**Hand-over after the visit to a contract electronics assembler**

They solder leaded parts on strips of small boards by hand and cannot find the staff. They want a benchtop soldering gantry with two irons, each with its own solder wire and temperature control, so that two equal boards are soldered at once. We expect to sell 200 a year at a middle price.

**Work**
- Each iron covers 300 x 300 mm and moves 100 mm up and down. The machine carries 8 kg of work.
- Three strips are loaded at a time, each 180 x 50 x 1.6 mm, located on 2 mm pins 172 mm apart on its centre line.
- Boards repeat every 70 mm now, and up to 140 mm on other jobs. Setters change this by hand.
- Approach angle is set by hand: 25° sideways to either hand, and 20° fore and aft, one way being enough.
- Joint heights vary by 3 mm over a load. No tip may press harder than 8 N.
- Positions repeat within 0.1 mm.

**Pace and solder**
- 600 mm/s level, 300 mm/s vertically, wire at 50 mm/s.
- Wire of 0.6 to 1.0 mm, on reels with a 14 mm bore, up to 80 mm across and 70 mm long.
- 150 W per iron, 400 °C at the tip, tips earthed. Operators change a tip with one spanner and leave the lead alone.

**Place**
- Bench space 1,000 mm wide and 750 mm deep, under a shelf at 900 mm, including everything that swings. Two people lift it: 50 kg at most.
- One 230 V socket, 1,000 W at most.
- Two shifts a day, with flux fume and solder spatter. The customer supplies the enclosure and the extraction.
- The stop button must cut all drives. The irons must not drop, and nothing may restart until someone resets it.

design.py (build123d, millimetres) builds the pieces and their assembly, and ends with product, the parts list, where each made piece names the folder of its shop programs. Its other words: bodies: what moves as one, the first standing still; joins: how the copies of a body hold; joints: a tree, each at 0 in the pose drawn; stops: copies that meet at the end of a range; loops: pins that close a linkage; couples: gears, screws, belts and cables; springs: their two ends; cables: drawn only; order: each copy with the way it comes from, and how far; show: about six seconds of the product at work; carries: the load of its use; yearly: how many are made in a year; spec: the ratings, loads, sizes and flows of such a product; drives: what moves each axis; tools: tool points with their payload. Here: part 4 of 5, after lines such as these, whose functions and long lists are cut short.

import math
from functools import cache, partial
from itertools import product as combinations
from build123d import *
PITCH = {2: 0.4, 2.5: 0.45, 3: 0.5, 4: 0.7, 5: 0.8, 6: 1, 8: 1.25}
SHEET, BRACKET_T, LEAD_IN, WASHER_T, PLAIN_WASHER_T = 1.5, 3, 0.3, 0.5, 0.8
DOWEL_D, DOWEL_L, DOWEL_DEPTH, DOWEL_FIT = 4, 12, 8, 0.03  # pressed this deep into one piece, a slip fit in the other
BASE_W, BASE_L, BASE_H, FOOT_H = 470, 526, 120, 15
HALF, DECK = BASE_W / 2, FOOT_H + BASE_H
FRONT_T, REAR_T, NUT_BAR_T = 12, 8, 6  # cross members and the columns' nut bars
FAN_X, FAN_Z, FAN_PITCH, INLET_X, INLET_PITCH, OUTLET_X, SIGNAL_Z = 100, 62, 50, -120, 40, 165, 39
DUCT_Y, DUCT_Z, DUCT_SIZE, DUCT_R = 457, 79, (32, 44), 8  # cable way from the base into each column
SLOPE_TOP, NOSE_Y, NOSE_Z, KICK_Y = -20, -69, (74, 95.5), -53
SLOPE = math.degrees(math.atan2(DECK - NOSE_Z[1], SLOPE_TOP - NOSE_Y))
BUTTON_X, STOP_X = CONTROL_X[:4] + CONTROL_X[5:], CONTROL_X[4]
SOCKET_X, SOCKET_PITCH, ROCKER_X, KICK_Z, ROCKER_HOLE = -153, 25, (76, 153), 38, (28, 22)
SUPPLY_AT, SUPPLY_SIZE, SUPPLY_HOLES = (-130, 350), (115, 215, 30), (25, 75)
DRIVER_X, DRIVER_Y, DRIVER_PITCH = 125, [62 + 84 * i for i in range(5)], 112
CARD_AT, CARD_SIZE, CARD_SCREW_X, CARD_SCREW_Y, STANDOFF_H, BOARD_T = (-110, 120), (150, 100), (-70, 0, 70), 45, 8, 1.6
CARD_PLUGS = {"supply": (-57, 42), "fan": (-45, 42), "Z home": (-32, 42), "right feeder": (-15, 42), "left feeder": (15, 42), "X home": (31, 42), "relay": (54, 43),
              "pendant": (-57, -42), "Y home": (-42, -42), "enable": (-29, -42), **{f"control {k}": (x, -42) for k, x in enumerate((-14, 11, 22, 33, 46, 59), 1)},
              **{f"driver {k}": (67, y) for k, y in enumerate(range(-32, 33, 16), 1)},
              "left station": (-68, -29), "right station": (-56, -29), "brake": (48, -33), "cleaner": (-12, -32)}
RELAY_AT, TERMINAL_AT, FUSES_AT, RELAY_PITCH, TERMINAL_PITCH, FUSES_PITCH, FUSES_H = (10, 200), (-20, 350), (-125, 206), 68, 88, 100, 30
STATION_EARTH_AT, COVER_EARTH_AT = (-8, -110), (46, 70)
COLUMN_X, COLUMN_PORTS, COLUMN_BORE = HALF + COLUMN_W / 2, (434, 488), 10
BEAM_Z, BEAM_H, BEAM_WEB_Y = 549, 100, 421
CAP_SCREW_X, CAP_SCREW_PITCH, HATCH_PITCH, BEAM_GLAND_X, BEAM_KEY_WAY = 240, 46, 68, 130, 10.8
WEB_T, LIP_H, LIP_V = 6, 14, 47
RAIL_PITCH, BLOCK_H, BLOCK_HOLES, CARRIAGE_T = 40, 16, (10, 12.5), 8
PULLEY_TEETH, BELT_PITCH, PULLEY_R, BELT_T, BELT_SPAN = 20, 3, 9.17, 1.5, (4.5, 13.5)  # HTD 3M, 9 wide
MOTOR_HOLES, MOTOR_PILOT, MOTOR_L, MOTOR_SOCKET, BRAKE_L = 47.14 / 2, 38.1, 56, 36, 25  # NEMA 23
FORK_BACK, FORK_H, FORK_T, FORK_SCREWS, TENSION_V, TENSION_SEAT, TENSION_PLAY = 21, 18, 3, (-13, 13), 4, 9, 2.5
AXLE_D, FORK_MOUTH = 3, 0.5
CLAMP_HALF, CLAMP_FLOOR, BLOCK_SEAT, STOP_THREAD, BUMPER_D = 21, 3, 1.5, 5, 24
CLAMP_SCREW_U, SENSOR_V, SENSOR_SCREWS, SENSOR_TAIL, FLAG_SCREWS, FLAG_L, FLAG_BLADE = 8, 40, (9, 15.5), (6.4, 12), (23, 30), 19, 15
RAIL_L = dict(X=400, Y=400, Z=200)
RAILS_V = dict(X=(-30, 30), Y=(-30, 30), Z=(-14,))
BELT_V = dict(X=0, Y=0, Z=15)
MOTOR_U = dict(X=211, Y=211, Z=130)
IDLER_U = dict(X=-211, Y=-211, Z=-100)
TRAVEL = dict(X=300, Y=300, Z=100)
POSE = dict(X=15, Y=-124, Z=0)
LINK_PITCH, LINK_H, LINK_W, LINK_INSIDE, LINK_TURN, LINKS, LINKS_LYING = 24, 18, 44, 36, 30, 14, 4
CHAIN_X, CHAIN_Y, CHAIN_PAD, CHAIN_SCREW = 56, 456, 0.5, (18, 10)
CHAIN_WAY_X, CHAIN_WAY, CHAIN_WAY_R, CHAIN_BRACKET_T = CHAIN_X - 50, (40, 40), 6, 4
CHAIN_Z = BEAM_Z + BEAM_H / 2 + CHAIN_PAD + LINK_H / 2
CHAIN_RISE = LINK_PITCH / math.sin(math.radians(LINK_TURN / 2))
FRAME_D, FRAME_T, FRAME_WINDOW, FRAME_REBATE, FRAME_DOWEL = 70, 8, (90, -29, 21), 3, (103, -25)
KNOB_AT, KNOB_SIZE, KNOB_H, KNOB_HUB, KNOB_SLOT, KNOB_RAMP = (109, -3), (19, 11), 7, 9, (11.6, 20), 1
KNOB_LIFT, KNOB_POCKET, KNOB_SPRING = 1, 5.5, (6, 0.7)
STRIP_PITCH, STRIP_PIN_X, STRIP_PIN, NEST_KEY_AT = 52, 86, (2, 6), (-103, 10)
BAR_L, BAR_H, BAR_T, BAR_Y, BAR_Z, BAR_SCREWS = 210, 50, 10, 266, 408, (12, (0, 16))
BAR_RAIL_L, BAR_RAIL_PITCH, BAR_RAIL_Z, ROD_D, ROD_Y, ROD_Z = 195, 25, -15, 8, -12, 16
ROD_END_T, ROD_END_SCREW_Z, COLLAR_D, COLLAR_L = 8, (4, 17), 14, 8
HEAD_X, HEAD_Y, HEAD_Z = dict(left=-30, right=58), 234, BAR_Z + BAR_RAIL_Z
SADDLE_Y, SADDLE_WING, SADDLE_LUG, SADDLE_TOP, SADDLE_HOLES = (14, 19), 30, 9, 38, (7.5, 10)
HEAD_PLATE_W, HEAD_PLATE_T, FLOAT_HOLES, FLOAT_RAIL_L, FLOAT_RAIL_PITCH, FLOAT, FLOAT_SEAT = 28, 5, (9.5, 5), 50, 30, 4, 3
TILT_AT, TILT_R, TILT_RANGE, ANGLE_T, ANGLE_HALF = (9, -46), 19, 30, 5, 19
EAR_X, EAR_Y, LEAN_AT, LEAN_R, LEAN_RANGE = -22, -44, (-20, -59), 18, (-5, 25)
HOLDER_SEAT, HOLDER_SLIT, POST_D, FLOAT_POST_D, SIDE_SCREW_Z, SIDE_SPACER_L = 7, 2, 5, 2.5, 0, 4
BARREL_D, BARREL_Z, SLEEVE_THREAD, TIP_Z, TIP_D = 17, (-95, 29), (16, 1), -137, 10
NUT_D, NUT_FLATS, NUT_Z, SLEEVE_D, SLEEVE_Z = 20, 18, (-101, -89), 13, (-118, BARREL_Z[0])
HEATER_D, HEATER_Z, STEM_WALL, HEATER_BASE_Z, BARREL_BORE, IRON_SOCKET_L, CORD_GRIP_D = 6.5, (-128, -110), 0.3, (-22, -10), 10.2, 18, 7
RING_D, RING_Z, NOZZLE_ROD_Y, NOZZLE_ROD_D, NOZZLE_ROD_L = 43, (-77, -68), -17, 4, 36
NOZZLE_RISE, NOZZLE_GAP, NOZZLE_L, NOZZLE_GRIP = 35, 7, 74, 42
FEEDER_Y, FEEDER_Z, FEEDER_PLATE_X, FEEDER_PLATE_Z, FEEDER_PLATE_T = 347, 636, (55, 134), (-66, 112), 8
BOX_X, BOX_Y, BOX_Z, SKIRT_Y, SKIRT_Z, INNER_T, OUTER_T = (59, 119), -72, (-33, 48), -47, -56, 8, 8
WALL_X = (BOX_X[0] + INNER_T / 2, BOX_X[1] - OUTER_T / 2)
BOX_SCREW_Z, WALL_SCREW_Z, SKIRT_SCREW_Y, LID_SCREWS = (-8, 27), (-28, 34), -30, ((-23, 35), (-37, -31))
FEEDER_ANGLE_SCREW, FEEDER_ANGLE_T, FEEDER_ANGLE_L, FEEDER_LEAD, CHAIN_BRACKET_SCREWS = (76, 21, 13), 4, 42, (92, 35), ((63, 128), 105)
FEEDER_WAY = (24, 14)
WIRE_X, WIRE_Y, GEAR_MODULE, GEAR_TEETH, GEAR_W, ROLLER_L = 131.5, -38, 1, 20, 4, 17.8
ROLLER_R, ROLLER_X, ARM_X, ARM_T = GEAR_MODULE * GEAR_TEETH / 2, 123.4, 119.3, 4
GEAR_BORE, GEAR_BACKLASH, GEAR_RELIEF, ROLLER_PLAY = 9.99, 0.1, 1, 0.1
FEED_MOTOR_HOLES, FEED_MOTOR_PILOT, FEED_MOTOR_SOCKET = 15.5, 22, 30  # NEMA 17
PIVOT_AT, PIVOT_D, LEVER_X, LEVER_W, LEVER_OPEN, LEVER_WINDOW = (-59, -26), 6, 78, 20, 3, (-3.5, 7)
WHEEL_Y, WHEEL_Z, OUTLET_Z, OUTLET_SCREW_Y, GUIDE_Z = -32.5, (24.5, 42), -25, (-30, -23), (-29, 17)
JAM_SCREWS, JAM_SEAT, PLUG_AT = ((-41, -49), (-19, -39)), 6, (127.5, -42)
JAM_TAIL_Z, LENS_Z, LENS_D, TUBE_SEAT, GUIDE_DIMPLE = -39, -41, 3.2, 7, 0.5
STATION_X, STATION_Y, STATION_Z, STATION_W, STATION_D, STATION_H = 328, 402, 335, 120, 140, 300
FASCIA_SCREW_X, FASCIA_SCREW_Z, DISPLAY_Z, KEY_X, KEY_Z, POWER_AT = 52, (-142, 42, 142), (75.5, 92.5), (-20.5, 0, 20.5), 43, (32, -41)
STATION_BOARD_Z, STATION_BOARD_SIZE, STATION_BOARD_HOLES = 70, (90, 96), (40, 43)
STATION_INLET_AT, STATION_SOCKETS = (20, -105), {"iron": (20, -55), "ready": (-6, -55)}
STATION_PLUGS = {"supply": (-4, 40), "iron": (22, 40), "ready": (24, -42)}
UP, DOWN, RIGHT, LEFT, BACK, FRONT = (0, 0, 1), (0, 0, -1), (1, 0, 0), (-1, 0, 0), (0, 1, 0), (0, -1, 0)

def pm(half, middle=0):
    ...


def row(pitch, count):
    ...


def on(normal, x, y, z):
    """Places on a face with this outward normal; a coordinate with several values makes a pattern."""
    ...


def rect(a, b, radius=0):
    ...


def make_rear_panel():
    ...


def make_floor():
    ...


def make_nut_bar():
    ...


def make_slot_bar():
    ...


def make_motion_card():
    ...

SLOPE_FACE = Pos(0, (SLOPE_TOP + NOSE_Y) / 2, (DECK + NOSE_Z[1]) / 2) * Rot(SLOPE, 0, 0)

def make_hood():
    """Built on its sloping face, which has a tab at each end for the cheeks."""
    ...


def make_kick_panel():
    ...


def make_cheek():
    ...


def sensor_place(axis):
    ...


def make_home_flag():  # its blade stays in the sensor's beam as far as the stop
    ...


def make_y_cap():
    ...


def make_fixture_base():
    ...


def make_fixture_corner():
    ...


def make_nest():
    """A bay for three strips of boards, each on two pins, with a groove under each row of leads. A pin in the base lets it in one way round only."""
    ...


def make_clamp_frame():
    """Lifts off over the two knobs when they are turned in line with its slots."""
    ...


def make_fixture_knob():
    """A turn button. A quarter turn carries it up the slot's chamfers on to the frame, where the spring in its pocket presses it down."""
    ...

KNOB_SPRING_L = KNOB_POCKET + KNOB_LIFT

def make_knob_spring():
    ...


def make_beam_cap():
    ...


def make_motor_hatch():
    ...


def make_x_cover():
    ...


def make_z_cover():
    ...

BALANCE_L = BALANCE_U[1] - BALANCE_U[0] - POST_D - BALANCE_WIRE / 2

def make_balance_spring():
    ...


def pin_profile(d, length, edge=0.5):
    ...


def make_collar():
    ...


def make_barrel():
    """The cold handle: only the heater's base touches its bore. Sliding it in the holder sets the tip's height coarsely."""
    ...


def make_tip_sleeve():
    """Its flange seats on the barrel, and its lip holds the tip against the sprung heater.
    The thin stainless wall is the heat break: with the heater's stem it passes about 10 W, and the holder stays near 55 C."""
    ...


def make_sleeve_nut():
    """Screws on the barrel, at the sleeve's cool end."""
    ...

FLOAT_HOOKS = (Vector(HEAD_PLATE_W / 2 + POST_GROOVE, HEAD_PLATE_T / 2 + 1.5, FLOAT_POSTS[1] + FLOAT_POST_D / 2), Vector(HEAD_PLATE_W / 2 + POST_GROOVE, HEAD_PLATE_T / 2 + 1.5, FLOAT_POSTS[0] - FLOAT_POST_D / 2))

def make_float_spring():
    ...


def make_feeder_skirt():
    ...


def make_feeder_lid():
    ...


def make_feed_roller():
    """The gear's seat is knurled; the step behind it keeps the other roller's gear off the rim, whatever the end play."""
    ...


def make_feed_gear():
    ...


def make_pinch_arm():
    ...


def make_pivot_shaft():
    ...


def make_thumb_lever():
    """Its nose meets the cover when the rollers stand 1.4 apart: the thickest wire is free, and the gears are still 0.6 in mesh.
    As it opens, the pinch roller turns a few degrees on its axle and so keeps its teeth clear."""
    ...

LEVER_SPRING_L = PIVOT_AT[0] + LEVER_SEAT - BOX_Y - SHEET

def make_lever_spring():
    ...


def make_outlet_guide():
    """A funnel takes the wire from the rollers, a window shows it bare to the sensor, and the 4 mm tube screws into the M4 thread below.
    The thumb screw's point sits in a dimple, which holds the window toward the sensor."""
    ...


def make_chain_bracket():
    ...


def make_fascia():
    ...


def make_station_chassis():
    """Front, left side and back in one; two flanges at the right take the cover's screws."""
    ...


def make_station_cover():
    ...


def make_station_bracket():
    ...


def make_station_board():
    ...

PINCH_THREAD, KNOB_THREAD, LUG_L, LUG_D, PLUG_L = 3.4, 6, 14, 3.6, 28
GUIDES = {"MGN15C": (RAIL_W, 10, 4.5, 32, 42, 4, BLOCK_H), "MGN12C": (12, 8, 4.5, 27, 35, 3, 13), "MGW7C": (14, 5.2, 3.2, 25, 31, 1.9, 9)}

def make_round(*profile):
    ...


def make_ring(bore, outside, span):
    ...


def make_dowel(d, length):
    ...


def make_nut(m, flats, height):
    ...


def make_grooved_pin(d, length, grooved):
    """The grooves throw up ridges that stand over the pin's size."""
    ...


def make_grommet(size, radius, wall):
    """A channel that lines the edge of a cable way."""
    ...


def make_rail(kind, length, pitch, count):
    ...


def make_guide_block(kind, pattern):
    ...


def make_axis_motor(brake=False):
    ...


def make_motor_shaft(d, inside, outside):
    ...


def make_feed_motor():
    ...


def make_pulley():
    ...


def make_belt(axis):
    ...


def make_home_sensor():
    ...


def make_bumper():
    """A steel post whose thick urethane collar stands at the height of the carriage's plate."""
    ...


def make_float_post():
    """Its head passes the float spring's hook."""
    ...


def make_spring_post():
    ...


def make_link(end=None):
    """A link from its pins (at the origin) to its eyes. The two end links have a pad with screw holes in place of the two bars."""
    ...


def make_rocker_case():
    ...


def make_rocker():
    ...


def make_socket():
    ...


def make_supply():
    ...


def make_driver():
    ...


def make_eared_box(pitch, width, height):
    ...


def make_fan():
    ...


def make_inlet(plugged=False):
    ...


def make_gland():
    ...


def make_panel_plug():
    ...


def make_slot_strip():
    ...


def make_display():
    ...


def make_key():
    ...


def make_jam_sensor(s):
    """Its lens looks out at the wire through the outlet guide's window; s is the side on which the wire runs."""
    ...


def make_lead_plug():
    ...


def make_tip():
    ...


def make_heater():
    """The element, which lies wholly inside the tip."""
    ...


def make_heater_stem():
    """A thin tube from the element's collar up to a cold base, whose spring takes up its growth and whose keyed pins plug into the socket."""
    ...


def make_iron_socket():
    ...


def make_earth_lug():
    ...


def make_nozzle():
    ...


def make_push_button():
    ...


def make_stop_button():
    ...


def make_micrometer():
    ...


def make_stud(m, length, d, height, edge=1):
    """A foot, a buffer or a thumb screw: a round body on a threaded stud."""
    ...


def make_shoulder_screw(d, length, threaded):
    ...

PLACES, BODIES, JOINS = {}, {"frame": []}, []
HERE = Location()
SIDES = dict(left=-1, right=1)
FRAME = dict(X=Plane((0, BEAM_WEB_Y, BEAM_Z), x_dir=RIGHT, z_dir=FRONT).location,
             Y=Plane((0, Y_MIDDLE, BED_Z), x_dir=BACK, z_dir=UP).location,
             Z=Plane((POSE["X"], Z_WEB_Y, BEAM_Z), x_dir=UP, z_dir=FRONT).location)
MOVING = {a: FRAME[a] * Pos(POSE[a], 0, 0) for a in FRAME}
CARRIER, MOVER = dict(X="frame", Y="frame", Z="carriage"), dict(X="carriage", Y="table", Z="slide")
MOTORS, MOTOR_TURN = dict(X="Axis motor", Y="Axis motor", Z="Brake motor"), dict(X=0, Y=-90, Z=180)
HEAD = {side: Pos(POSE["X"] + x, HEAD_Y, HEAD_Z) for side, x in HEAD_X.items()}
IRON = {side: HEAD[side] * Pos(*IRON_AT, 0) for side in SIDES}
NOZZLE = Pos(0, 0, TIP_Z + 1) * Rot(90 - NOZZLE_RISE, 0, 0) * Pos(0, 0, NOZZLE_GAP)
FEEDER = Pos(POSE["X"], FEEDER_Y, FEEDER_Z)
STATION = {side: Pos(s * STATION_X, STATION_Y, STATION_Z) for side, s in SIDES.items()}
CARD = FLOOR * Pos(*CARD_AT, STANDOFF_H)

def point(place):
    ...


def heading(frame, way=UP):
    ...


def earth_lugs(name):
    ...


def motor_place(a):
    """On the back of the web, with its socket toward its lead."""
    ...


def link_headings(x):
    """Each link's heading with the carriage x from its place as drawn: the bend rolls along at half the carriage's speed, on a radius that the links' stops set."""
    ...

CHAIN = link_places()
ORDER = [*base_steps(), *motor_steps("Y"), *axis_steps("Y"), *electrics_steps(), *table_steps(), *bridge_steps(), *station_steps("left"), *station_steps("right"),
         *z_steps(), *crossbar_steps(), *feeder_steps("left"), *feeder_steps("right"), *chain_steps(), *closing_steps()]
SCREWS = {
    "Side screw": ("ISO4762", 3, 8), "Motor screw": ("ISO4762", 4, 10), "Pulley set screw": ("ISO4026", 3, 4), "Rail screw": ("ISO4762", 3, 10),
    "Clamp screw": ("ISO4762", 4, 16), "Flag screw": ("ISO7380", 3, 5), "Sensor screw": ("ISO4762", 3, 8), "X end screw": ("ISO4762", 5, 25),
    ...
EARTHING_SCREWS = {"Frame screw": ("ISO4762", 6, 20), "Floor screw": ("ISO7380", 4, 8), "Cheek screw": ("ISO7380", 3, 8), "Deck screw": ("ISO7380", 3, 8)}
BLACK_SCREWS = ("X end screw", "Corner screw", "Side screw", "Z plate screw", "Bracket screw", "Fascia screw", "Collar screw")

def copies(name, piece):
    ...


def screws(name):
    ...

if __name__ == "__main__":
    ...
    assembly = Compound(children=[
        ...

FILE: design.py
        *copies("Feeder skirt", make_feeder_skirt()),  # Feeder skirt
        *copies("Feeder lid", make_feeder_lid()),  # Feeder lid
        *copies("Motor hatch", make_motor_hatch()),  # Motor hatch
        *copies("Chain bracket", make_chain_bracket()),  # Chain bracket
        *copies("X cover", make_x_cover()),  # X cover
        *copies("Z cover", make_z_cover()),  # Z cover
        *copies("Beam cap", make_beam_cap()),  # Beam cap
        *copies("Fascia", make_fascia()),  # Fascia
        *copies("Hood", make_hood()),  # Hood
        *copies("Kick panel", make_kick_panel()),  # Kick panel
        *copies("Cheek", make_cheek()),  # Cheek
        *copies("Rear panel", make_rear_panel()),  # Rear panel
        *copies("Station chassis", make_station_chassis()),  # Station chassis
        *copies("Station cover", make_station_cover()),  # Station cover
        *copies("Station bracket", make_station_bracket()),  # Station bracket
        *copies("Floor", make_floor()),  # Floor
        *copies("Home flag", make_home_flag()),  # Home flag
        *copies("Nut bar", make_nut_bar()),  # Nut bar
        *copies("Slot bar", make_slot_bar()),  # Slot bar
        *copies("Pinch arm", make_pinch_arm()),  # Pinch arm
        *copies("Y cap", make_y_cap()),  # Y cap
        *copies("Collar", make_collar()),  # Collar
        *copies("Barrel", make_barrel()),  # Barrel
        *copies("Pivot shaft", make_pivot_shaft()),  # Pivot shaft
        *copies("Feed roller", make_feed_roller()),  # Feed roller
        *copies("Feed gear", make_feed_gear()),  # Feed gear
        *copies("Tip sleeve", make_tip_sleeve()),  # Tip sleeve
        *copies("Sleeve nut", make_sleeve_nut()),  # Sleeve nut
        *copies("Fixture base", make_fixture_base()),  # Fixture base
        *copies("Fixture corner", make_fixture_corner()),  # Fixture corner
        *copies("Nest", make_nest()),  # Nest
        *copies("Clamp frame", make_clamp_frame()),  # Clamp frame
        *copies("Fixture knob", make_fixture_knob()),  # Fixture knob
        *copies("Thumb lever", make_thumb_lever()),  # Thumb lever
        *copies("Outlet guide", make_outlet_guide()),  # Outlet guide
        *copies("Balance spring", make_balance_spring()),  # Balance spring
        *copies("Float spring", make_float_spring()),  # Float spring
        *copies("Lever spring", make_lever_spring()),  # Lever spring
        *copies("Knob spring", make_knob_spring()),  # Knob spring
        *copies("Motion card", make_motion_card()),  # Motion card
        *copies("Station board", make_station_board()),  # Station board
        *copies("Axis motor", make_axis_motor()),  # Axis motor
        *copies("Axis motor shaft", make_motor_shaft(8, MOTOR_L - 4, 21)),  # Axis motor shaft
        *copies("Brake motor", make_axis_motor(brake=True)),  # Brake motor
        *copies("Brake motor shaft", make_motor_shaft(8, MOTOR_L - 4, 21)),  # Brake motor shaft
        *copies("Pulley", make_pulley()),  # Pulley
        *copies("Long rail", make_rail("MGN15C", RAIL_L["X"], RAIL_PITCH, RAIL_L["X"] // RAIL_PITCH)),  # Long rail
        *copies("Z rail", make_rail("MGN15C", RAIL_L["Z"], RAIL_PITCH, RAIL_L["Z"] // RAIL_PITCH)),  # Z rail
        *copies("Guide block", make_guide_block("MGN15C", BLOCK_HOLES)),  # Guide block
        *copies("Head rail", make_rail("MGN12C", BAR_RAIL_L, BAR_RAIL_PITCH, 8)),  # Head rail
        *copies("Head block", make_guide_block("MGN12C", SADDLE_HOLES)),  # Head block
        *copies("Float rail", make_rail("MGW7C", FLOAT_RAIL_L, FLOAT_RAIL_PITCH, 2)),  # Float rail
        *copies("Float block", make_guide_block("MGW7C", FLOAT_HOLES[::-1])),  # Float block
        *copies("Long belt", make_belt("X")),  # Long belt
        *copies("Z belt", make_belt("Z")),  # Z belt
        *copies("Bearing outer ring", make_ring(7.66, 13, (0, 4))),  # Bearing outer ring
        *copies("Bearing inner ring", make_ring(5, 7.6, (0, 4))),  # Bearing inner ring
        *copies("Idler axle", make_dowel(AXLE_D, FORK_H)),  # Idler axle
        *copies("Locating dowel", make_dowel(DOWEL_D, DOWEL_L)),  # Locating dowel
        *copies("Buffer", make_stud(STOP_THREAD, WEB_T, 12, 13)),  # Buffer
        *copies("Bumper", make_bumper()),  # Bumper
        *copies("Home sensor", make_home_sensor()),  # Home sensor
        *copies("Spring post", make_spring_post()),  # Spring post
        *copies("Float post", make_float_post()),  # Float post
        *copies("Side spacer", make_ring(3.2, 5, (0, SIDE_SPACER_L))),  # Side spacer
        *copies("Slot strip", make_slot_strip()),  # Slot strip
        *copies("Foot", make_stud(6, 6, 27, FOOT_H, 3)),  # Foot
        *copies("Standoff", make_ring(3, 4.2, (0, STANDOFF_H))),  # Standoff
        *copies("Earth stud", make_round(*rect((0, 2), (0, 12)))),  # Earth stud
        *copies("Toothed washer", make_ring(4.3, 8, (0, WASHER_T))),  # Toothed washer
        *copies("Fascia stud", make_round((0, 0), (2.75, 0), (2.75, 0.8), (2, 0.8), (2, 10), (0, 10))),  # Fascia stud
        *copies("Plain washer", make_ring(4.3, 9, (0, PLAIN_WASHER_T))),  # Plain washer
        *copies("Earth lug", make_earth_lug()),  # Earth lug
        *copies("Earth nut", make_nut(4, 7, 3.2)),  # Earth nut
        *copies("Bracket nut", make_nut(4, 7, 3.2)),  # Bracket nut
        *copies("Clinch nut M3", make_round((1.5, -0.9), (2.1, -0.9), (2.1, 0), (3.15, 0), (3.15, 1.5), (1.5, 1.5))),  # Clinch nut M3
        *copies("Clinch nut M4", make_round((2, -0.9), (2.7, -0.9), (2.7, 0), (3.95, 0), (3.95, 2), (2, 2))),  # Clinch nut M4
        *copies("Duct grommet", make_grommet(DUCT_SIZE, DUCT_R, 3)),  # Duct grommet
        *copies("Beam grommet", make_grommet(CHAIN_WAY, CHAIN_WAY_R, 4)),  # Beam grommet
        *copies("Feeder grommet", make_grommet(FEEDER_WAY, 6.99, FEEDER_PLATE_T)),  # Feeder grommet
        *copies("Cord grip", make_ring(5, CORD_GRIP_D + 0.08, (-12, 0))),  # Cord grip
        *copies("Nozzle rod", make_dowel(NOZZLE_ROD_D, NOZZLE_ROD_L)),  # Nozzle rod
        *copies("Knob insert", make_ring(3, 4.68, (-8, 0))),  # Knob insert
        *copies("Knob screw", make_shoulder_screw(4, FRAME_T + KNOB_H + KNOB_LIFT, KNOB_THREAD)),  # Knob screw
        *copies("Motor supply", make_supply()),  # Motor supply
        *copies("Heater supply", make_supply()),  # Heater supply
        *copies("Stepper driver", make_driver()),  # Stepper driver
        *copies("Stop relay", make_eared_box(RELAY_PITCH, 34, 42)),  # Stop relay
        *copies("Terminal block", make_eared_box(TERMINAL_PITCH, 30, 18)),  # Terminal block
        *copies("Fuse block", make_eared_box(FUSES_PITCH, 44, FUSES_H)),  # Fuse block
        *copies("Mains inlet", make_inlet()),  # Mains inlet
        *copies("Station inlet", make_inlet(plugged=True)),  # Station inlet
        *copies("Iron plug", make_panel_plug()),  # Iron plug
        *copies("Ready plug", make_panel_plug()),  # Ready plug
        *copies("Plug nut", make_nut(12, 15, 3)),  # Plug nut
        *copies("Fan", make_fan()),  # Fan
        *copies("Cable gland", make_gland()),  # Cable gland
        *copies("Gland nut", make_nut(12, 18, 6)),  # Gland nut
        *copies("Rocker case", make_rocker_case()),  # Rocker case
        *copies("Green rocker", make_rocker()),  # Green rocker
        *copies("Red rocker", make_rocker()),  # Red rocker
        *copies("Pendant socket", make_socket()),  # Pendant socket
        *copies("Push button", make_push_button()),  # Push button
        *copies("Button nut", make_nut(19, 22, 3)),  # Button nut
        *copies("Stop button", make_stop_button()),  # Stop button
        *copies("Stop nut", make_nut(16, 19, 4)),  # Stop nut
        *copies("Table dowel", make_dowel(5, 16)),  # Table dowel
        *copies("Frame dowel", make_grooved_pin(4, 14, 7)),  # Frame dowel
        *copies("Lever pin", make_grooved_pin(2, 10, 9)),  # Lever pin
        *copies("Strip pin", make_grooved_pin(*STRIP_PIN, 3)),  # Strip pin
        *copies("Spacing rod", make_round(*pin_profile(ROD_D, BAR_L))),  # Spacing rod
        *copies("Micrometer head", make_micrometer()),  # Micrometer head
        *copies("Heater", make_heater()),  # Heater
        *copies("Heater stem", make_heater_stem()),  # Heater stem
        *copies("Iron socket", make_iron_socket()),  # Iron socket
        *copies("Tip", make_tip()),  # Tip
        *copies("Wave washer", make_ring(3.2, 7, (0, WASHER_T))),  # Wave washer
        *copies("Pivot washer", make_ring(4.3, 9, (0, WASHER_T))),  # Pivot washer
        *copies("Nozzle", make_nozzle()),  # Nozzle
        *copies("Nozzle screw", make_stud(3, 10, 8, 5)),  # Nozzle screw
        *copies("Feed motor", make_feed_motor()),  # Feed motor
        *copies("Feed motor shaft", make_motor_shaft(5, 35.5, 30)),  # Feed motor shaft
        *copies("Thumb screw", make_stud(3, 10, 8, 5)),  # Thumb screw

        *copies("Pinch axle", make_shoulder_screw(5, ROLLER_L + 2 * ROLLER_PLAY, PINCH_THREAD)),  # Pinch axle
        *copies("Wheel spacer", make_ring(3.2, 5, (0, WIRE_X - 2 - BOX_X[1]))),  # Wheel spacer
        *copies("Guide wheel", make_round((1.5, 0), (6, 0), (6, 0.8), (5, 2), (6, 3.2), (6, 4), (1.5, 4))),  # Guide wheel
        *copies("Left jam sensor", make_jam_sensor(-1)),  # Left jam sensor
        *copies("Right jam sensor", make_jam_sensor(1)),  # Right jam sensor
        *copies("Lead plug", make_lead_plug()),  # Lead plug
        *copies("Chain link", make_link()),  # Chain link
        *copies("Fixed chain end", make_link("fixed")),  # Fixed chain end
        *copies("Moving chain end", make_link("moving")),  # Moving chain end
        *copies("Display", make_display()),  # Display
        *copies("Key", make_key()),  # Key
        *screws("Frame screw"),  # Frame screw
        *screws("Motor screw"),  # Motor screw
        *screws("Pulley set screw"),  # Pulley set screw
        *screws("Rail screw"),  # Rail screw
        *screws("Clamp screw"),  # Clamp screw
        *screws("Flag screw"),  # Flag screw
        *screws("Sensor screw"),  # Sensor screw
        *screws("X end screw"),  # X end screw
        *screws("Small end screw"),  # Small end screw
        *screws("Tension screw"),  # Tension screw
        *screws("Fork screw"),  # Fork screw
        *screws("Block screw"),  # Block screw
        *screws("Supply screw"),  # Supply screw
        *screws("Tray screw"),  # Tray screw
        *screws("Board screw"),  # Board screw
        *screws("Inlet screw"),  # Inlet screw
        *screws("Panel screw"),  # Panel screw
        *screws("Floor screw"),  # Floor screw
        *screws("Socket screw"),  # Socket screw
        *screws("Cheek screw"),  # Cheek screw
        *screws("Cap screw"),  # Cap screw
        *screws("Table screw"),  # Table screw
        *screws("Fixture screw"),  # Fixture screw
        *screws("Corner screw"),  # Corner screw
        *screws("Deck screw"),  # Deck screw
        *screws("Side screw"),  # Side screw
        *screws("Column screw"),  # Column screw
        *screws("Beam screw"),  # Beam screw
        *screws("Cover screw"),  # Cover screw
        *screws("Body screw"),  # Body screw
        *screws("Saddle screw"),  # Saddle screw
        *screws("Float rail screw"),  # Float rail screw
        *screws("Set screw"),  # Set screw
        *screws("Ring screw"),  # Ring screw
        *screws("Rod screw"),  # Rod screw
        *screws("Holder screw"),  # Holder screw
        *screws("Link screw"),  # Link screw
        *screws("Swivel screw"),  # Swivel screw
        *screws("Lean screw"),  # Lean screw
        *screws("Float screw"),  # Float screw
        *screws("Pivot screw"),  # Pivot screw
        *screws("Tilt screw"),  # Tilt screw
        *screws("Crossbar screw"),  # Crossbar screw
        *screws("Head rail screw"),  # Head rail screw
        *screws("Rod end screw"),  # Rod end screw
        *screws("Collar screw"),  # Collar screw
        *screws("Z plate screw"),  # Z plate screw
        *screws("Feed motor screw"),  # Feed motor screw
        *screws("Outlet screw"),  # Outlet screw
        *screws("Wheel screw"),  # Wheel screw
        *screws("Jam sensor screw"),  # Jam sensor screw
        *screws("Wall screw"),  # Wall screw
        *screws("Plug screw"),  # Plug screw
        *screws("Spindle screw"),  # Spindle screw
        *screws("Reel screw"),  # Reel screw
        *screws("Angle screw"),  # Angle screw
        *screws("Chain screw"),  # Chain screw
        *screws("Bracket screw"),  # Bracket screw
        *screws("Fascia screw"),  # Fascia screw
        *screws("Slot screw"),  # Slot screw
    ])

# ---------------------------------------------------------------- the product

MADE = {
    ("aluminium 6063-T6", "#dfe1e3 paint"): ["Left side rail", "Right side rail", "Left column", "Right column", "Beam", "Z body"],
    ("aluminium 6063-T6", "aluminium"): ["Y bed", "Y cover", "Feeder angle"],
    ("aluminium 6061-T6", "aluminium"): [
        "Front member", "Rear member", "Belt clamp", "Idler fork", "Idler", "X end block", "Y end block", "Z end block", "X carriage", "Y carriage", "Z carriage", "Table",
        "Z plate", "Crossbar", "Rod end", "Saddle", "Head plate", "Angle plate", "Iron holder", "Nozzle ring", "Swivel", "Nozzle link", "Left feeder plate",
        "Right feeder plate", "Inner wall", "Outer wall", "Outlet block", "Reel spindle", "Reel collar",
    ],
    ("aluminium 5052-H32", "aluminium"): ["Deck panel", "Left feeder cover", "Right feeder cover", "Feeder skirt", "Feeder lid", "Motor hatch", "Chain bracket"],
    ("aluminium 5052-H32", "#e4e4ea paint"): ["X cover", "Z cover", "Beam cap"],
    ("aluminium 5052-H32", "#22386e paint"): ["Fascia"],
    ("steel DC01", "#ececf2 paint"): ["Hood", "Kick panel", "Cheek", "Rear panel", "Station chassis", "Station cover", "Station bracket"],
    ("steel DC01", "zinc steel"): ["Floor", "Home flag"],
    ("mild steel S235", "zinc steel"): ["Nut bar", "Slot bar", "Pinch arm"],
    ("stainless steel 304", "stainless steel"): ["Y cap"],
    ("stainless steel 303", "stainless steel"): ["Collar", "Barrel", "Tip sleeve", "Pivot shaft", "Feed roller", "Idler bush"],
    ("brass C360", "brass"): ["Feed gear", "Sleeve nut"],
    ("phenolic laminate", "#dc9630 plastic"): ["Fixture base", "Fixture corner", "Nest", "Clamp frame"],
    ("acetal (POM)", "white plastic"): ["Fixture knob", "Thumb lever", "Outlet guide"],
    ("spring steel", "steel"): ["Balance spring", "Float spring", "Lever spring", "Knob spring"],
    ("FR4", "green plastic"): ["Motion card", "Station board"],
}


def thread(male, d, start, end, pitch=None):
    return {"male": male, "d": d, "pitch": pitch or PITCH[d], "from": list(start), "to": list(end)}


def sockets(places, m, depth):
    return [thread(False, m, point(place), point(place * Pos(0, 0, -depth))) for place in places]


def stud(m, length, pitch=None):
    return [thread(True, m, (0, 0, 0), (0, 0, -length), pitch)]


def bought(name, material, finish, grams, threads=None):
    return {"bought": name, "material": material, "finish": finish, "grams": grams, **({"threads": threads} if threads else {})}


def guide(kind, grams, pattern=None):
    threads = pattern and sockets(on(UP, pm(pattern[0]), pm(pattern[1]), GUIDES[kind][6]), 3, 4.6)
    return bought(f"linear guide {kind}", "steel", "steel", grams, threads)


AXIS_MOTOR, FEED_MOTOR = "stepper motor NEMA 23, 1.8 deg, 3 A, 1.2 N m, shaft 8 x 21", "stepper motor NEMA 17, 1.8 deg, 1.5 A, 0.4 N m, shaft 5 x 30"
BRAKE_MOTOR = AXIS_MOTOR + ", with a power-off brake 24 V 1 N m"
HEATER = "iron heater 48 V 150 W, heated at its nose, with a type K thermocouple, an earthed stem and a sprung base"
ROCKER, DRAG_CHAIN = "rocker switch KCD4, two poles, 250 V 16 A", "drag chain 15 x 36, R 46, with tie combs at its ends"
SUPPLY_THREADS = sockets(on(DOWN, pm(SUPPLY_HOLES[0]), pm(SUPPLY_HOLES[1]), 0), 4, 5.5)
BOUGHT = {
    "Axis motor": bought(AXIS_MOTOR, "steel", "black paint", 680),
    "Axis motor shaft": bought(AXIS_MOTOR, "steel", "steel", 28),
    "Brake motor": bought(BRAKE_MOTOR, "steel", "black paint", 930),
    "Brake motor shaft": bought(BRAKE_MOTOR, "steel", "steel", 28),
    "Feed motor": bought(FEED_MOTOR, "steel", "black paint", 270, sockets(on(UP, pm(FEED_MOTOR_HOLES), pm(FEED_MOTOR_HOLES), 0), 3, 4.6)),
    "Feed motor shaft": bought(FEED_MOTOR, "steel", "steel", 10),
    "Pulley": bought("timing pulley HTD 3M, 20 teeth, bore 8", "aluminium", "aluminium", 9, sockets(on(RIGHT, 8, 0, 0), 3, 4)),
    "Long belt": bought("open timing belt HTD 3M, 9 wide, cut to 301 teeth", "rubber", "black rubber", 19),
    "Z belt": bought("open timing belt HTD 3M, 9 wide, cut to 173 teeth", "rubber", "black rubber", 11),
    "Long rail": guide("MGN15C", 424), "Z rail": guide("MGN15C", 212), "Guide block": guide("MGN15C", 59, BLOCK_HOLES),
    "Head rail": guide("MGN12C", 127), "Head block": guide("MGN12C", 34, SADDLE_HOLES),
    "Float rail": guide("MGW7C", 25), "Float block": guide("MGW7C", 20, FLOAT_HOLES[::-1]),
    "Bearing outer ring": {"bought": "BEARING 695"}, "Bearing inner ring": {"bought": "BEARING 695"},
    "Idler axle": {"bought": "ISO2338 3x18"}, "Locating dowel": {"bought": "ISO2338 4x12"}, "Table dowel": {"bought": "ISO2338 5x16"}, "Nozzle rod": bought("hardened dowel pin DIN 6325 4 x 36", "steel", "steel", 3.5),
    "Frame dowel": bought("half-grooved pin ISO 8745 4 x 14", "steel", "steel", 1.4), "Lever pin": bought("grooved pin ISO 8740 2 x 10", "steel", "steel", 0.3),
    "Strip pin": bought("half-grooved pin ISO 8745 2 x 6", "steel", "steel", 0.15),
    "Knob insert": bought("knurled press-in insert M3 x 8 for thermosets", "brass", "brass", 0.7, sockets([HERE], 3, 8)),
    "Knob screw": bought("shoulder screw 4 x 16, M3, with a locking patch", "steel", "blackened steel", 2.7, stud(3, KNOB_THREAD)),
    "Bumper": bought("stop post M5, steel core 8 with a urethane collar 24 x 9, 80 Shore A", "steel", "black rubber", 17, stud(STOP_THREAD, WEB_T)),
    "Buffer": bought("stop post M5, steel core 8 in a urethane sleeve 12 x 13", "steel", "black rubber", 7, stud(STOP_THREAD, WEB_T)),
    "Foot": bought("rubber foot 27 x 15 on a steel stud M6", "rubber", "black rubber", 13, stud(6, 6)),
    "Home sensor": bought("slotted optical sensor 24 V NPN, gap 5, with a keyed socket", "PC", "black plastic", 3),
    "Spring post": bought("headed spring anchor post M3, 5 x 13", "steel", "steel", 2, stud(3, 5)),
    "Float post": bought("spring anchor post M3 x 14, neck 2.5, head 3.6", "steel", "blackened steel", 1.2, stud(3, 5)),
    "Side spacer": bought("spacer 3.2 x 5 x 4", "brass", "nickel", 0.4),
    "Slot strip": bought("slot cover strip for a 6 mm T-slot", "PVC", "#dfe1e3 plastic", 6),
    "Standoff": {"bought": "STANDOFF M3x8"}, "Earth stud": {"bought": "STUD M4x12"}, "Earth nut": {"bought": "ISO4032 M4"},
    "Clinch nut M3": {"bought": "CLINCH M3"}, "Clinch nut M4": {"bought": "CLINCH M4"}, "Plain washer": {"bought": "ISO7089 M4"},
    "Toothed washer": bought("toothed lock washer DIN 6798 M4", "steel", "zinc steel", 0.2), "Earth lug": bought("ring terminal M4, 1.5 mm2", "copper", "nickel", 0.6),
    "Fascia stud": bought("weld stud ISO 13918 PT M4 x 10", "aluminium", "aluminium", 0.4, [thread(True, 4, (0, 0, 10), (0, 0, 1.5))]),
    "Bracket nut": {"bought": "ISO4032 M4"}, "Wave washer": {"bought": "DIN137 M3", "finish": "zinc steel"}, "Pivot washer": {"bought": "DIN137 M4", "finish": "zinc steel"},
    **{name: bought("rubber grommet strip, cut to length", "rubber", "black rubber", 1) for name in ("Duct grommet", "Beam grommet", "Feeder grommet")},
    "Cord grip": bought("ribbed cord grip for a 5 mm lead", "PTFE", "black plastic", 0.5),
    "Cable gland": {"bought": "GLAND M12"}, "Gland nut": {"bought": "ISO4035 M12x1.5"},
    "Motor supply": bought("enclosed power supply 230 V to 24 V 14.6 A 350 W", "aluminium", "aluminium", 760, SUPPLY_THREADS),
    "Heater supply": bought("enclosed power supply 230 V to 48 V 4.4 A 200 W", "aluminium", "aluminium", 660, SUPPLY_THREADS),
    "Stepper driver": bought("microstep driver DM542, 20 to 50 V, 4.2 A", "aluminium", "black paint", 260),
    "Stop relay": bought("power relay, two poles 30 A, coil 24 V", "PBT-GF30 V0", "black plastic", 75),
    "Terminal block": bought("covered barrier terminal block, 6 poles, 600 V 25 A", "PBT-GF30 V0", "black plastic", 60),
    "Fuse block": bought("covered blade fuse block, 6 separate ways and a negative bar, 32 V, with five fuses 4 A and one 3 A", "PBT-GF30 V0", "black plastic", 85),
    "Mains inlet": bought("IEC C14 inlet with filter and fuse, 250 V 6 A", "PA6 V0", "black plastic", 70),
    "Station inlet": bought("IEC C14 inlet with filter and fuse, 250 V 3 A, and its lead's C13 plug", "PA6 V0", "black plastic", 95),
    "Iron plug": bought("keyed plug and panel socket GX12, 5 poles, 5 A", "zinc", "nickel", 16, stud(12, 9, 0.75)),
    "Ready plug": bought("keyed plug and panel socket GX12, 2 poles, 5 A", "zinc", "nickel", 16, stud(12, 9, 0.75)),
    "Plug nut": bought("panel nut M12 x 0.75", "brass", "nickel", 2, [thread(False, 12, (0, 0, 0), (0, 0, 3), 0.75)]),
    "Fan": bought("fan 60 x 15, 24 V 2 W", "PBT-GF30 V0", "black plastic", 35, sockets(on(UP, pm(FAN_PITCH / 2), pm(FAN_PITCH / 2), 0), 4, 15)),
    "Rocker case": bought(ROCKER, "PA6 V0", "black plastic", 13), "Green rocker": bought(ROCKER, "PC", "#12683f plastic", 3), "Red rocker": bought(ROCKER, "PC", "#c8202a plastic", 3),
    "Pendant socket": bought("D-sub socket, 9 poles, with riveted nuts M2.5", "steel", "steel", 7, sockets(on(UP, pm(SOCKET_PITCH / 2), 0, 0), 2.5, 4)),
    "Push button": bought("metal push button 19 mm, 24 V 2 A", "stainless steel", "stainless steel", 22, stud(19, 14, 1)),
    "Button nut": bought("panel nut M19 x 1", "brass", "nickel", 3, [thread(False, 19, (0, 0, 0), (0, 0, 3), 1)]),
    "Stop button": bought("latching emergency stop button 16 mm, two break contacts, 250 V 5 A", "PC", "#d8322e plastic", 22, stud(16, 14, 1)),
    "Stop nut": bought("panel nut M16 x 1", "PA6", "black plastic", 0.6, [thread(False, 16, (0, 0, 0), (0, 0, 4), 1)]),
    "Spacing rod": bought("ground linear shaft 8 x 210", "steel", "steel", 83),
    "Micrometer head": bought("micrometer head, travel 6.5, stem 6", "steel", "steel", 13),
    "Heater": bought(HEATER, "stainless steel", "stainless steel", 4), "Heater stem": bought(HEATER, "stainless steel", "stainless steel", 10),
    "Iron socket": bought("ribbed, keyed heater socket, 5 poles, 5 A", "PPS-GF40", "black plastic", 1),
    "Tip": bought("soldering tip 2.4D for a 150 W iron, bore 6.5, copper under 0.3 of iron, chromed, with a tinned point", "copper", "blackened steel", 9),
    "Nozzle": bought("solder wire needle, bore 1.2", "stainless steel", "stainless steel", 2),
    "Nozzle screw": bought("knurled thumb screw M3 x 10, head 8 x 5", "stainless steel", "stainless steel", 2.5, stud(3, 10)),
    "Thumb screw": bought("thumb screw M3 x 10 with a nylon head", "steel", "white plastic", 1, stud(3, 10)),
    "Pinch axle": bought("shoulder screw 5 x 18, M3, with a locking patch", "steel", "steel", 4, stud(3, PINCH_THREAD)),
    "Wheel spacer": bought("spacer 3.2 x 5 x 10.5", "brass", "nickel", 1),
    "Guide wheel": bought("V-groove wheel V623ZZ, 3 x 12 x 4", "steel", "steel", 2.5),
    **{f"{side.title()} jam sensor": bought(f"optical wire sensor, outputs for presence and motion, 24 V NPN, {side}-hand", "PBT-GF30", "black plastic", 6) for side in SIDES},
    "Lead plug": bought("keyed plug and socket GX12, 5 poles, 5 A, on a mounting foot", "zinc", "nickel", 20, sockets(on(BACK, 0, 0, pm(8)), 3, 4.6)),
    "Chain link": bought(DRAG_CHAIN, "PA6", "black plastic", 5), "Fixed chain end": bought(DRAG_CHAIN, "PA6", "black plastic", 4), "Moving chain end": bought(DRAG_CHAIN, "PA6", "black plastic", 4),
    "Display": bought("LED display 4401AS, 4 digits of 0.4 inch", "PC", "#2c2c30 plastic", 6),
    "Key": bought("tactile switch 12 x 12 with a round cap", "PA6", "#f0d838 plastic", 1.7),
}
PIECES = {name: {"folder": name.lower().replace(" ", "_"), "material": material, "finish": finish} for (material, finish), names in MADE.items() for name in names}
PIECES["Barrel"]["threads"] = [thread(True, SLEEVE_THREAD[0], (0, 0, BARREL_Z[0]), (0, 0, BARREL_Z[0] + 6.5), SLEEVE_THREAD[1])]
PIECES["Sleeve nut"]["threads"] = [thread(False, SLEEVE_THREAD[0], (0, 0, NUT_Z[1]), (0, 0, NUT_Z[1] - 7), SLEEVE_THREAD[1])]
# Screws on the moving axes, and all set screws, go in with medium thread lock; the thumb screws stay dry, as they are turned by hand
PIECES |= BOUGHT | {name: {"bought": f"{standard} M{m}x{length}", "finish": "blackened steel" if name in BLACK_SCREWS else "zinc steel"} for name, (standard, m, length) in SCREWS.items()}
PIECES |= {name: bought(f"earthing screw M{m} x {length}, {'cap' if standard == 'ISO4762' else 'button'} head, with a captive toothed washer", "steel", "zinc steel", round(m * m * (length + 2 * m) / 170, 1),
                        stud(m, length - WASHER_T)) for name, (standard, m, length) in EARTHING_SCREWS.items()}


def of(name, body, k=0):
    """The copy of a piece on a body."""
    return [copy for copy in BODIES[body] if copy.rpartition("-")[0] == name][k]


def joint(name, kind, parent, child, at, axis, **more):
    return {"name": name, "type": kind, "on": parent, "moves": child, "at": point(at), "axis": list(axis), **more}


JOINTS, COUPLES, DRIVES, STOPS, SPRINGS = [], [], [], [], []
MM_A_TURN = PULLEY_TEETH * BELT_PITCH
NEWTONS_PER_NM = 2000 * math.pi / MM_A_TURN
for k, a in enumerate("YXZ", 1):
    belt, motor = ("Z belt-1", 1) if a == "Z" else (f"Long belt-{k}", k)
    JOINTS += [joint(a, "slide", CARRIER[a], MOVER[a], MOVING[a] * Pos(0, RAILS_V[a][0], 7), heading(FRAME[a], RIGHT), range=list(pm(TRAVEL[a] / 2, -POSE[a]))),
               joint(a + " motor", "hinge", CARRIER[a], a + " rotor", FRAME[a] * Pos(MOTOR_U[a], BELT_V[a], -WEB_T), heading(FRAME[a])),
               joint(a + " idler", "hinge", CARRIER[a], a + " idler", FRAME[a] * Pos(IDLER_U[a], BELT_V[a], FORK_H / 2), heading(FRAME[a]))]
    COUPLES += [{"follows": a + " motor", "drive": a, "ratio": -360 / MM_A_TURN, "between": [f"Pulley-{k}", f"Belt clamp-{k}"], "belt": belt},
                {"follows": a + " idler", "drive": a + " motor", "between": [f"Idler-{k}", f"Pulley-{k}"], "belt": belt}]
    DRIVES += [{"joint": a, "by": [f"{MOTORS[a]}-{motor}", f"{MOTORS[a]} shaft-{motor}"], "rated": round(0.8 * NEWTONS_PER_NM), "peak": round(1.2 * NEWTONS_PER_NM),
                "speed": 300 if a == "Z" else 600, "brake": a == "Z"}]
SPRINGS.append({"copy": "Balance spring-1", "from": ["slide", point(PLACES["Balance spring"][0])], "to": ["carriage", point(PLACES["Balance spring"][0] * Pos(0, 0, BALANCE_L))]})

for k, (side, s) in enumerate(SIDES.items(), 1):
    head, saddle, floats, tilt, iron = HEAD[side], side + " saddle", side + " float", side + " tilt", side + " iron"
    rotor, arm, pinch, spring = side + " feed rotor", side + " pinch arm", side + " pinch roller", PLACES["Lever spring"][k - 1]
    outward = s * (BAR_L / 2 - ROD_END_T - COLLAR_L - SADDLE_LUG) - HEAD_X[side]
    inward = -s * (HEAD_X["right"] - HEAD_X["left"] - 2 * SADDLE_WING)
    JOINTS += [joint(side + " spacing", "slide", "slide", saddle, head * Pos(0, 26, 0), RIGHT, range=sorted((outward, inward)), holds_by=[of("Collar screw", saddle), "Spacing rod-1"]),
               joint(floats, "slide", saddle, floats, head * Pos(0, 11, 0), UP, range=[0, FLOAT]),
               joint(tilt, "hinge", floats, tilt, head * Pos(TILT_AT[0], -1, TILT_AT[1]), BACK, range=list(pm(TILT_RANGE)), holds_by=[f"Tilt screw-{k}", f"Angle plate-{k}"]),
               joint(side + " lean", "hinge", tilt, iron, head * Pos(EAR_X + 2, *LEAN_AT), RIGHT, range=list(LEAN_RANGE), holds_by=[of("Lean screw", iron, 1), f"Angle plate-{k}"]),
               joint(side + " feed", "hinge", "carriage", rotor, FEEDER * Pos(s * WALL_X[1], WIRE_Y + ROLLER_R, 0), RIGHT),
               joint(side + " lever", "hinge", "carriage", arm, FEEDER * Pos(s * WALL_X[1], *PIVOT_AT), RIGHT, range=[0, LEVER_OPEN]),
               joint(side + " pinch", "hinge", arm, pinch, FEEDER * Pos(s * WIRE_X, WIRE_Y - ROLLER_R, 0), RIGHT)]
    COUPLES += [{"follows": side + " pinch", "drive": side + " feed", "ratio": -1, "between": [of("Feed gear", pinch), of("Feed gear", rotor)]}]
    DRIVES += [{"joint": side + " feed", "by": [f"Feed motor-{k}", f"Feed motor shaft-{k}"], "rated": 0.28, "peak": 0.4, "speed": 290}]
    STOPS += [{"joint": side + " spacing", "at": outward, "between": [of("Collar", saddle, 1), f"Rod end-{k}"]},
              {"joint": side + " spacing", "at": inward, "between": ["Saddle-1", "Saddle-2"]},
              {"joint": floats, "at": 0, "between": [f"Micrometer head-{k}", f"Saddle-{k}"]},
              {"joint": floats, "at": FLOAT, "between": [f"Head plate-{k}", f"Float rail-{k}"]},
              *[{"joint": tilt, "at": end, "between": [f"Angle plate-{k}", f"Tilt screw-{k}"]} for end in pm(TILT_RANGE)],
              *[{"joint": side + " lean", "at": end, "between": [of("Lean screw", iron, 1), f"Angle plate-{k}"]} for end in LEAN_RANGE],
              {"joint": side + " lever", "at": LEVER_OPEN, "between": [f"Thumb lever-{k}", side.title() + " feeder cover-1"]}]
    SPRINGS += [{"copy": f"Float spring-{k}", "from": [saddle, point(head * Pos(FLOAT_HOOKS[0]))], "to": [floats, point(head * Pos(FLOAT_HOOKS[1]))]},
                {"copy": f"Lever spring-{k}", "from": ["carriage", point(spring)], "to": [arm, point(spring * Pos(0, 0, LEVER_SPRING_L))]}]

for k, side in enumerate(SIDES, 1):
    knob, spring = side + " knob", PLACES["Knob spring"][k - 1]
    JOINTS.append(joint(knob, "turn-slide", "table", knob, PLACES["Fixture knob"][k - 1], UP, range={"slide": [0, KNOB_LIFT]}, holds_by=[f"Fixture knob-{k}", "Clamp frame-1"]))
    STOPS += [{"joint": knob + ".slide", "at": end, "between": [f"Fixture knob-{k}", other]} for end, other in ((0, "Clamp frame-1"), (KNOB_LIFT, f"Knob screw-{k}"))]
    SPRINGS.append({"copy": f"Knob spring-{k}", "from": ["table", point(spring * Pos(0, 0, KNOB_SPRING_L))], "to": [knob, point(spring)]})
JOINTS.append(joint("clamp frame", "slide", "table", "clamp frame", PLACES["Clamp frame"][0], UP, range=[0, 25], comes_out=True, holds_by="hand", after={side + " knob.turn": 90 for side in SIDES}))
STOPS.append({"joint": "clamp frame", "at": 0, "between": ["Clamp frame-1", "Nest-1"]})


def link_bends(x):
    headings = link_headings(x)
    return [after - before for before, after in zip([0, *headings], headings)]


for k, bend in enumerate(link_bends(0)):
    JOINTS.append(joint(f"chain {k + 1}", "hinge", f"link {k}" if k else "frame", f"link {k + 1}", CHAIN[k], FRONT, range=[round(-bend - 2, 1) if k else 0, round(LINK_TURN + 2 - bend, 1)], limp=True))

# ---------------------------------------------------------------- cables

def stretch(corners, d, body):
    """A cable laid in straight runs between corners, each rounded to a little over three diameters."""
    corners = [Vector(c) for c in corners]
    ways = [(b - a).normalized() for a, b in zip(corners, corners[1:])]
    points = [(corners[0], ways[0])]
    for corner, before, after in zip(corners[1:], ways, ways[1:]):
        setback = 3.2 * d * math.tan(math.radians(before.get_angle(after)) / 2)
        points += [(corner - before * setback, before), (corner + after * setback, after)]
    return [[body, point(Pos(at)), heading(HERE, way)] for at, way in [*points, (corners[-1], ways[-1])]]


def cable(d, corners, finish="black rubber", body="frame"):
    return {"d": d, "finish": finish, "through": stretch(corners, d, body)}


def hop(start, level, *turns, end=None):
    """Up from a terminal, through turns at one level, and down to another."""
    return [start, (*start[:2], level), *[(*turn, level) for turn in turns], *([(*end[:2], level), end] if end else [])]


def drape(d, finish, start, loop, end, end_way, body, out=0, into=0):
    """A lead or tube that hangs free from the carriage to an iron, and may run straight out of the one or into the other."""
    points = [Vector(p) for p in (start, *loop, end)]
    ways = [DOWN, *[((b - a).normalized() + (c - b).normalized()).normalized() for a, b, c in zip(points, points[1:], points[2:])], end_way]
    bodies = ["carriage" if k < len(points) / 2 else body for k in range(len(points))]
    if out:
        points, ways, bodies = [points[0] + Vector(UP) * out, *points], [DOWN, *ways], ["carriage", *bodies]
    if into:
        points, ways, bodies = [*points, points[-1] + Vector(end_way) * into], [*ways, end_way], [*bodies, body]
    return {"d": d, "finish": finish, "through": [[on_body, point(Pos(at)), heading(HERE, way)] for on_body, at, way in zip(bodies, points, ways)]}


def inside(frame, *corners):
    return [point(frame * Pos(*corner)) for corner in corners]


def plug(name):
    return point(CARD * Pos(*CARD_PLUGS[name], BOARD_T))


def lug_lead(name, k, *corners):
    """Places at the height of a lug's barrel, from its end."""
    return inside(earth_lugs(name)[k], *[(LUG_L + x, y, LUG_D / 2 + 0.1) for x, y in corners])


def driver(k, dx, dy):
    return DRIVER_X + dx, DRIVER_Y[k] + dy, TRAY + 24


def supply(dx):
    return SUPPLY_AT[0] + dx, SUPPLY_AT[1] - SUPPLY_SIZE[1] / 2 + 8, TRAY + 16


def terminal(dx, dy):
    return TERMINAL_AT[0] + dx, TERMINAL_AT[1] + dy, TRAY + 18


def relay(dx, dy):
    return RELAY_AT[0] + dx, RELAY_AT[1] + dy, TRAY + 42


def fuse(way, dy):
    return FUSES_AT[0] + row(14, 6)[way], FUSES_AT[1] + dy, TRAY + FUSES_H


def motor_socket(a, out=-7):
    return point(motor_place(a) * Pos(28.2 + out, 0, -MOTOR_SOCKET))


def home_socket(a, out):
    """From this far behind a home sensor's tail into its socket."""
    return inside(FRAME[a] * sensor_place(a), (0, 0, -SENSOR_TAIL[1] - out), (0, 0, 5 - SENSOR_TAIL[1]))


TRAY, REAR, BEHIND, ROCKER_TAIL = FOOT_H + SHEET, BASE_L + REAR_T + SHEET, 592, KICK_Y + 20
GREY, EARTH = "grey rubber", "#9ab520 rubber"
# The drag chain's lanes from front to back, sensors apart from heaters: diameter, offset from its middle
LANES = {"Z home": (3, -16.2), "right feeder": (3, -12.7), "left feeder": (3, -9.2), "Z motor": (4.5, -5), "right feed": (4, -0.3), "left feed": (4, 4.2), "right iron": (5, 9.2), "left iron": (5, 14.7)}
LOOPS = dict(left=[(-126, 300, 500), (-163, 280, 463), (-266, 235, 457), (-299, 205, 390), (-265, 175, 332), (-190, 150, 311), (-90, 108, 322)],
             right=[(138, 305, 554), (92, 288, 486), (145, 250, 460), (179, 215, 410), (161, 165, 345), (104, 120, 324), (52, 104, 324)])
# The irons' leads hang long enough for the whole stroke, at any spacing, tilt and lean of the heads
LEADS = dict(left=[(-115, 348, 523), (-79, 338, 477), (-44, 280, 480), (-33, 212, 485), (-40, 186, 466)],
             right=[(154, 350, 512), (146, 345, 452), (110, 300, 438), (80, 230, 466), (50, 190, 470)])


def chained(name, before, after, finish=GREY):
    """From the frame, up through the top of the beam, along its lane in the drag chain, and down behind the carriage to pass under the Z motor."""
    k, (d, offset) = list(LANES).index(name), LANES[name]
    y, top, x, z = CHAIN_Y + offset, CHAIN_Z + CHAIN_RISE, CHAIN_X - 42 - 5.5 * k, 647 - 3.4 * k
    through = stretch([*before, (CHAIN_X - 58, y, BEAM_Z), (CHAIN_X - 58, y, CHAIN_Z), (CHAIN_X - LINK_PITCH / 2, y, CHAIN_Z)], d, "frame")
    through += [[f"link {i}", point(link * Pos(LINK_PITCH / 2, offset, 0)), heading(link, RIGHT)] for i, link in enumerate(CHAIN[:-1], 1)]
    through += stretch([(CHAIN_X - LINK_PITCH / 2, y, top), (x, y, top), (x, y, z), *after(x, z)], d, "carriage")
    return {"d": d, "finish": finish, "through": through}


def column_way(name, z):
    """Through the left side rail and up the left column into the beam."""
    y = CHAIN_Y + LANES[name][1]
    return [(-COLUMN_X + 2, y + 4, z), (-COLUMN_X + 2, y + 4, BEAM_Z), (-HALF + 40, y + 4, BEAM_Z), (-HALF + 90, y, BEAM_Z)]


def sensor_lead(name, after):
    return chained(name, hop(plug(name), DUCT_Z, (plug(name)[0], CHAIN_Y + LANES[name][1] + 4)) + column_way(name, DUCT_Z), after)


def motor_lead(name, k, after):
    lane, level = DRIVER_X + 78 - 5.5 * k, DUCT_Z - 15
    return chained(name, hop(driver(k, 45, 18), level, (lane, DRIVER_Y[k] + 48), (lane, CHAIN_Y + LANES[name][1] + 4)) + column_way(name, level), after, "black rubber")

def side_cables(side):
    s, station, back = SIDES[side], STATION[side], 418
    (inlet_x, mains_z), (iron_x, iron_z), (ready_x, ready_z) = STATION_INLET_AT, *STATION_SOCKETS.values()
    board, ledge, slot, within_case = SHEET + STANDOFF_H + BOARD_T, SHEET - STATION_W / 2 + 16, FEEDER_LEAD, STATION_D - 12

    def feeder(*corners):
        return inside(FEEDER, *[(s * x, y, z) for x, y, z in corners])

    def behind(across, *corners):
        ahead = feeder(*corners)
        return lambda x, z: [(x, across, z), (ahead[0][0], across, z), *ahead]

    def socket(name, y):
        return STATION_PLUGS[name][0], y, STATION_BOARD_Z - STATION_PLUGS[name][1]

    def outside(x, z, y=BEHIND):
        """From the rise behind the base into a plug on the station's back; at the right the leads rise behind the column."""
        return [(HALF - 5, y, STATION_Z + z), *inside(station, (x, y - STATION_Y, z), (x, STATION_D + PLUG_L, z))][(1 - s) // 2:]

    def from_gland(level, rest):
        return [(s * OUTLET_X, rest[0][1], level), (*rest[0][:2], level), *rest]

    mains = [*hop(terminal(9 * s, 26), 102, (s * 60, 385), (s * OUTLET_X, 385), (s * OUTLET_X, 507)), (s * OUTLET_X, 507, FAN_Z), *from_gland(FAN_Z, outside(inlet_x, mains_z))]
    ready = [*hop(plug(side + " station"), 59, (plug(side + " station")[0], 430), (s * OUTLET_X, 475)), (s * OUTLET_X, 475, SIGNAL_Z), *from_gland(SIGNAL_Z, outside(ready_x, ready_z, BEHIND - 8))]
    iron = outside(iron_x, iron_z)[::-1]
    iron += [(*iron[-1][:2], BEAM_Z), (s * BEAM_GLAND_X, BEHIND, BEAM_Z), (s * BEAM_GLAND_X, CHAIN_Y + LANES[side + " iron"][1], BEAM_Z)]
    nozzle, motor = IRON[side] * NOZZLE, (BOX_X[1] - OUTER_T - FEED_MOTOR_SOCKET, WIRE_Y + ROLLER_R)
    return [cable(6, mains), cable(3, ready, GREY),
            cable(6, inside(station, (inlet_x + 4, STATION_D - 38, mains_z), (inlet_x + 4, 75, mains_z), (POWER_AT[0] - 6, 75, POWER_AT[1]), (POWER_AT[0] - 6, 20, POWER_AT[1]))),
            cable(6, inside(station, (POWER_AT[0] + 6, 20, POWER_AT[1]), (POWER_AT[0] + 6, 45, POWER_AT[1]), (POWER_AT[0] + 6, 45, -130), (ledge, 45, -130))),
            cable(2.5, lug_lead(side, 3, (0, 0), (9.5, 0)) + inside(station, (inlet_x - 4.5, STATION_D - 38, STATION_EARTH_AT[1])), EARTH),
            cable(2.5, lug_lead(side, 2, (0, 0), (14, 0)) + inside(station, (0, 30, -140)) + lug_lead(side + " cover", 0, (24, 0), (0, 0)), EARTH),
            cable(2.5, lug_lead(side, 1, (0, 0), (11, 0), (11, -20)) + inside(station, (ledge + 9.5, 30, -130), (ledge, 30, -130)), EARTH),
            cable(2.5, lug_lead(side, 0, (0, 0), (12, 0)) + inside(station, (iron_x - 2, 110, iron_z - 3.5), (iron_x - 2, within_case, iron_z - 3.5)), EARTH),
            cable(4, inside(station, (ledge, 90, -130), (STATION_PLUGS["supply"][0], 90, -130), socket("supply", 90), socket("supply", board))),
            cable(5, inside(station, socket("iron", board), socket("iron", 100), (iron_x, 100, iron_z), (iron_x, within_case, iron_z))),
            cable(3, inside(station, socket("ready", board), socket("ready", 110), (ready_x, 110, 60), (ready_x, 110, ready_z), (ready_x, within_case, ready_z)), GREY),
            chained(side + " iron", iron, behind(back, (PLUG_AT[0], 26, -8), (PLUG_AT[0], 26, PLUG_AT[1]), (PLUG_AT[0], 0, PLUG_AT[1])), "black rubber"),
            motor_lead(side + " feed", (3 + s) // 2, behind(back, (slot[0] - 4, 20, slot[1]), (slot[0] - 4, -4, slot[1]), (*motor, slot[1]), (*motor, 15))),
            sensor_lead(side + " feeder", behind(back + 2, (slot[0] + 5, 20, slot[1]), (slot[0] + 5, -3.5, slot[1]), (slot[0] + 5, -3.5, JAM_TAIL_Z), (slot[0] + 5, SKIRT_SCREW_Y, JAM_TAIL_Z),
                                                 (BOX_X[1] - SENSOR_TAIL[1] + 5, SKIRT_SCREW_Y, JAM_TAIL_Z))),
            drape(5, "black rubber", *feeder((PLUG_AT[0], -8, PLUG_AT[1] - 20)), LEADS[side], point(IRON[side] * Pos(0, 0, BARREL_Z[1])), DOWN, side + " iron",
                  into=BARREL_Z[1] - HEATER_BASE_Z[1] - 0.5 - IRON_SOCKET_L),
            drape(4, "white plastic", *feeder((WIRE_X, WIRE_Y, OUTLET_Z + GUIDE_Z[0])), LOOPS[side], point(nozzle * Pos(0, 0, NOZZLE_L)), heading(nozzle, DOWN), side + " iron", out=TUBE_SEAT)]


def control_lead(k, x):
    name, level = f"control {k + 1}", 62
    tail, bend = inside(SLOPE_FACE, (x, 0, -38 if x == STOP_X else -30), (x, 0, (level - SLOPE_FACE.position.Z) / math.cos(math.radians(SLOPE))))
    return cable(4 if x == STOP_X else 2.5, [*hop(plug(name), level, (plug(name)[0], 34 + 4 * k), (x, 16 + 2 * k)), bend, tail], GREY)


def panel_lead(name, x, y):
    return cable(4, [*hop(plug(name), 80, (plug(name)[0], 12), (x, 12)), (x, 12, KICK_Z), (x, y, KICK_Z)], GREY)


# Supply rails
#   230 V, 6 A (inlet with filter and fuse) -> red rocker -> terminal block -> motor supply, and each station's fused inlet -> its rocker -> its heater supply.
#   24 V, 14.6 A (motor supply) -> fuse 3 A -> motion card (its buck converter gives 5 V, 0.5 A), and -> stop relay (30 A) -> five fuses 4 A -> five drivers.
#   Four links join the drivers' ways of the fuse block behind the relay; the card's way stands apart. Card and drivers return by the block's negative bar.
#   48 V, 4.4 A in each station -> station board: fuse 5 A -> cut-out -> MOSFET -> its iron's heater (150 W). The cut-out is a second MOSFET under a latching
#   comparator; without the processor's help it opens at 520 C or when the thermocouple breaks, and stays open until the station is switched off.
#   Earth: inlet -> stud in the floor -> terminal block -> motor supply, and by the third core of each station's mains lead -> the stud that joins its fascia and
#   chassis -> its heater supply, its cover's stud, and pin 5 of the iron plug -> the heater's stem -> the tip. A second stud in the floor -> studs in the rear and
#   kick panels -> the hood's stud. Earthing screws join floor, side rails, cross members, Y bed, decks and cheeks.
# Drivers and inputs
#   X, left feed, right feed, Z and Y motors (3 A, feeds 1.5 A): drivers 1 to 5 (4.2 A each), one lead each to a keyed socket; step and direction from the card.
#   Z brake (24 V, 0.2 A): the card's brake output -> two more cores of the Z motor's lead. It is released only while the stop relay is in.
#   Home sensors, the feeders' jam sensors (wire present, wire moving), each station's ready contact, the buttons and the pendant socket: inputs of the card.
#   Fan: 24 V from the card. A spare output is there for a tip cleaner's valve.
#   The relay's coil is fed through the green rocker and the stop button, so either cuts all five drivers and sets the brake. It then stays out until the reset
#   button (the fourth) is pressed. The card senses the coil, but homes the axes only after a new press of the start button (the first), and runs nothing before that.
#   Each iron's thermocouple returns in its lead to the station board. The motors have no encoders.
CABLES = [
    cable(6, [(INLET_X, REAR - 38, FAN_Z), (INLET_X, 477, FAN_Z), (INLET_X, 477, 118), (INLET_X, 110, 100), (ROCKER_X[1] - 6, 110, 100), (ROCKER_X[1] - 6, 12, 100),
              (ROCKER_X[1] - 6, 12, KICK_Z), (ROCKER_X[1] - 6, ROCKER_TAIL, KICK_Z)]),
    cable(6, [*hop(terminal(0, -28), 96, (ROCKER_X[1] + 6, TERMINAL_AT[1] - 28), (ROCKER_X[1] + 6, 12)), (ROCKER_X[1] + 6, 12, KICK_Z), (ROCKER_X[1] + 6, ROCKER_TAIL, KICK_Z)]),
    cable(6, hop(terminal(0, -12), 68, (supply(-45)[0], TERMINAL_AT[1] - 12), end=supply(-45))),
    cable(2.5, [(INLET_X + 9, REAR - 38, FAN_Z - 16), (INLET_X + 9, 480, FAN_Z - 16), *lug_lead("Floor", 0, (40, 20), (20, 0), (0, 0))], EARTH),
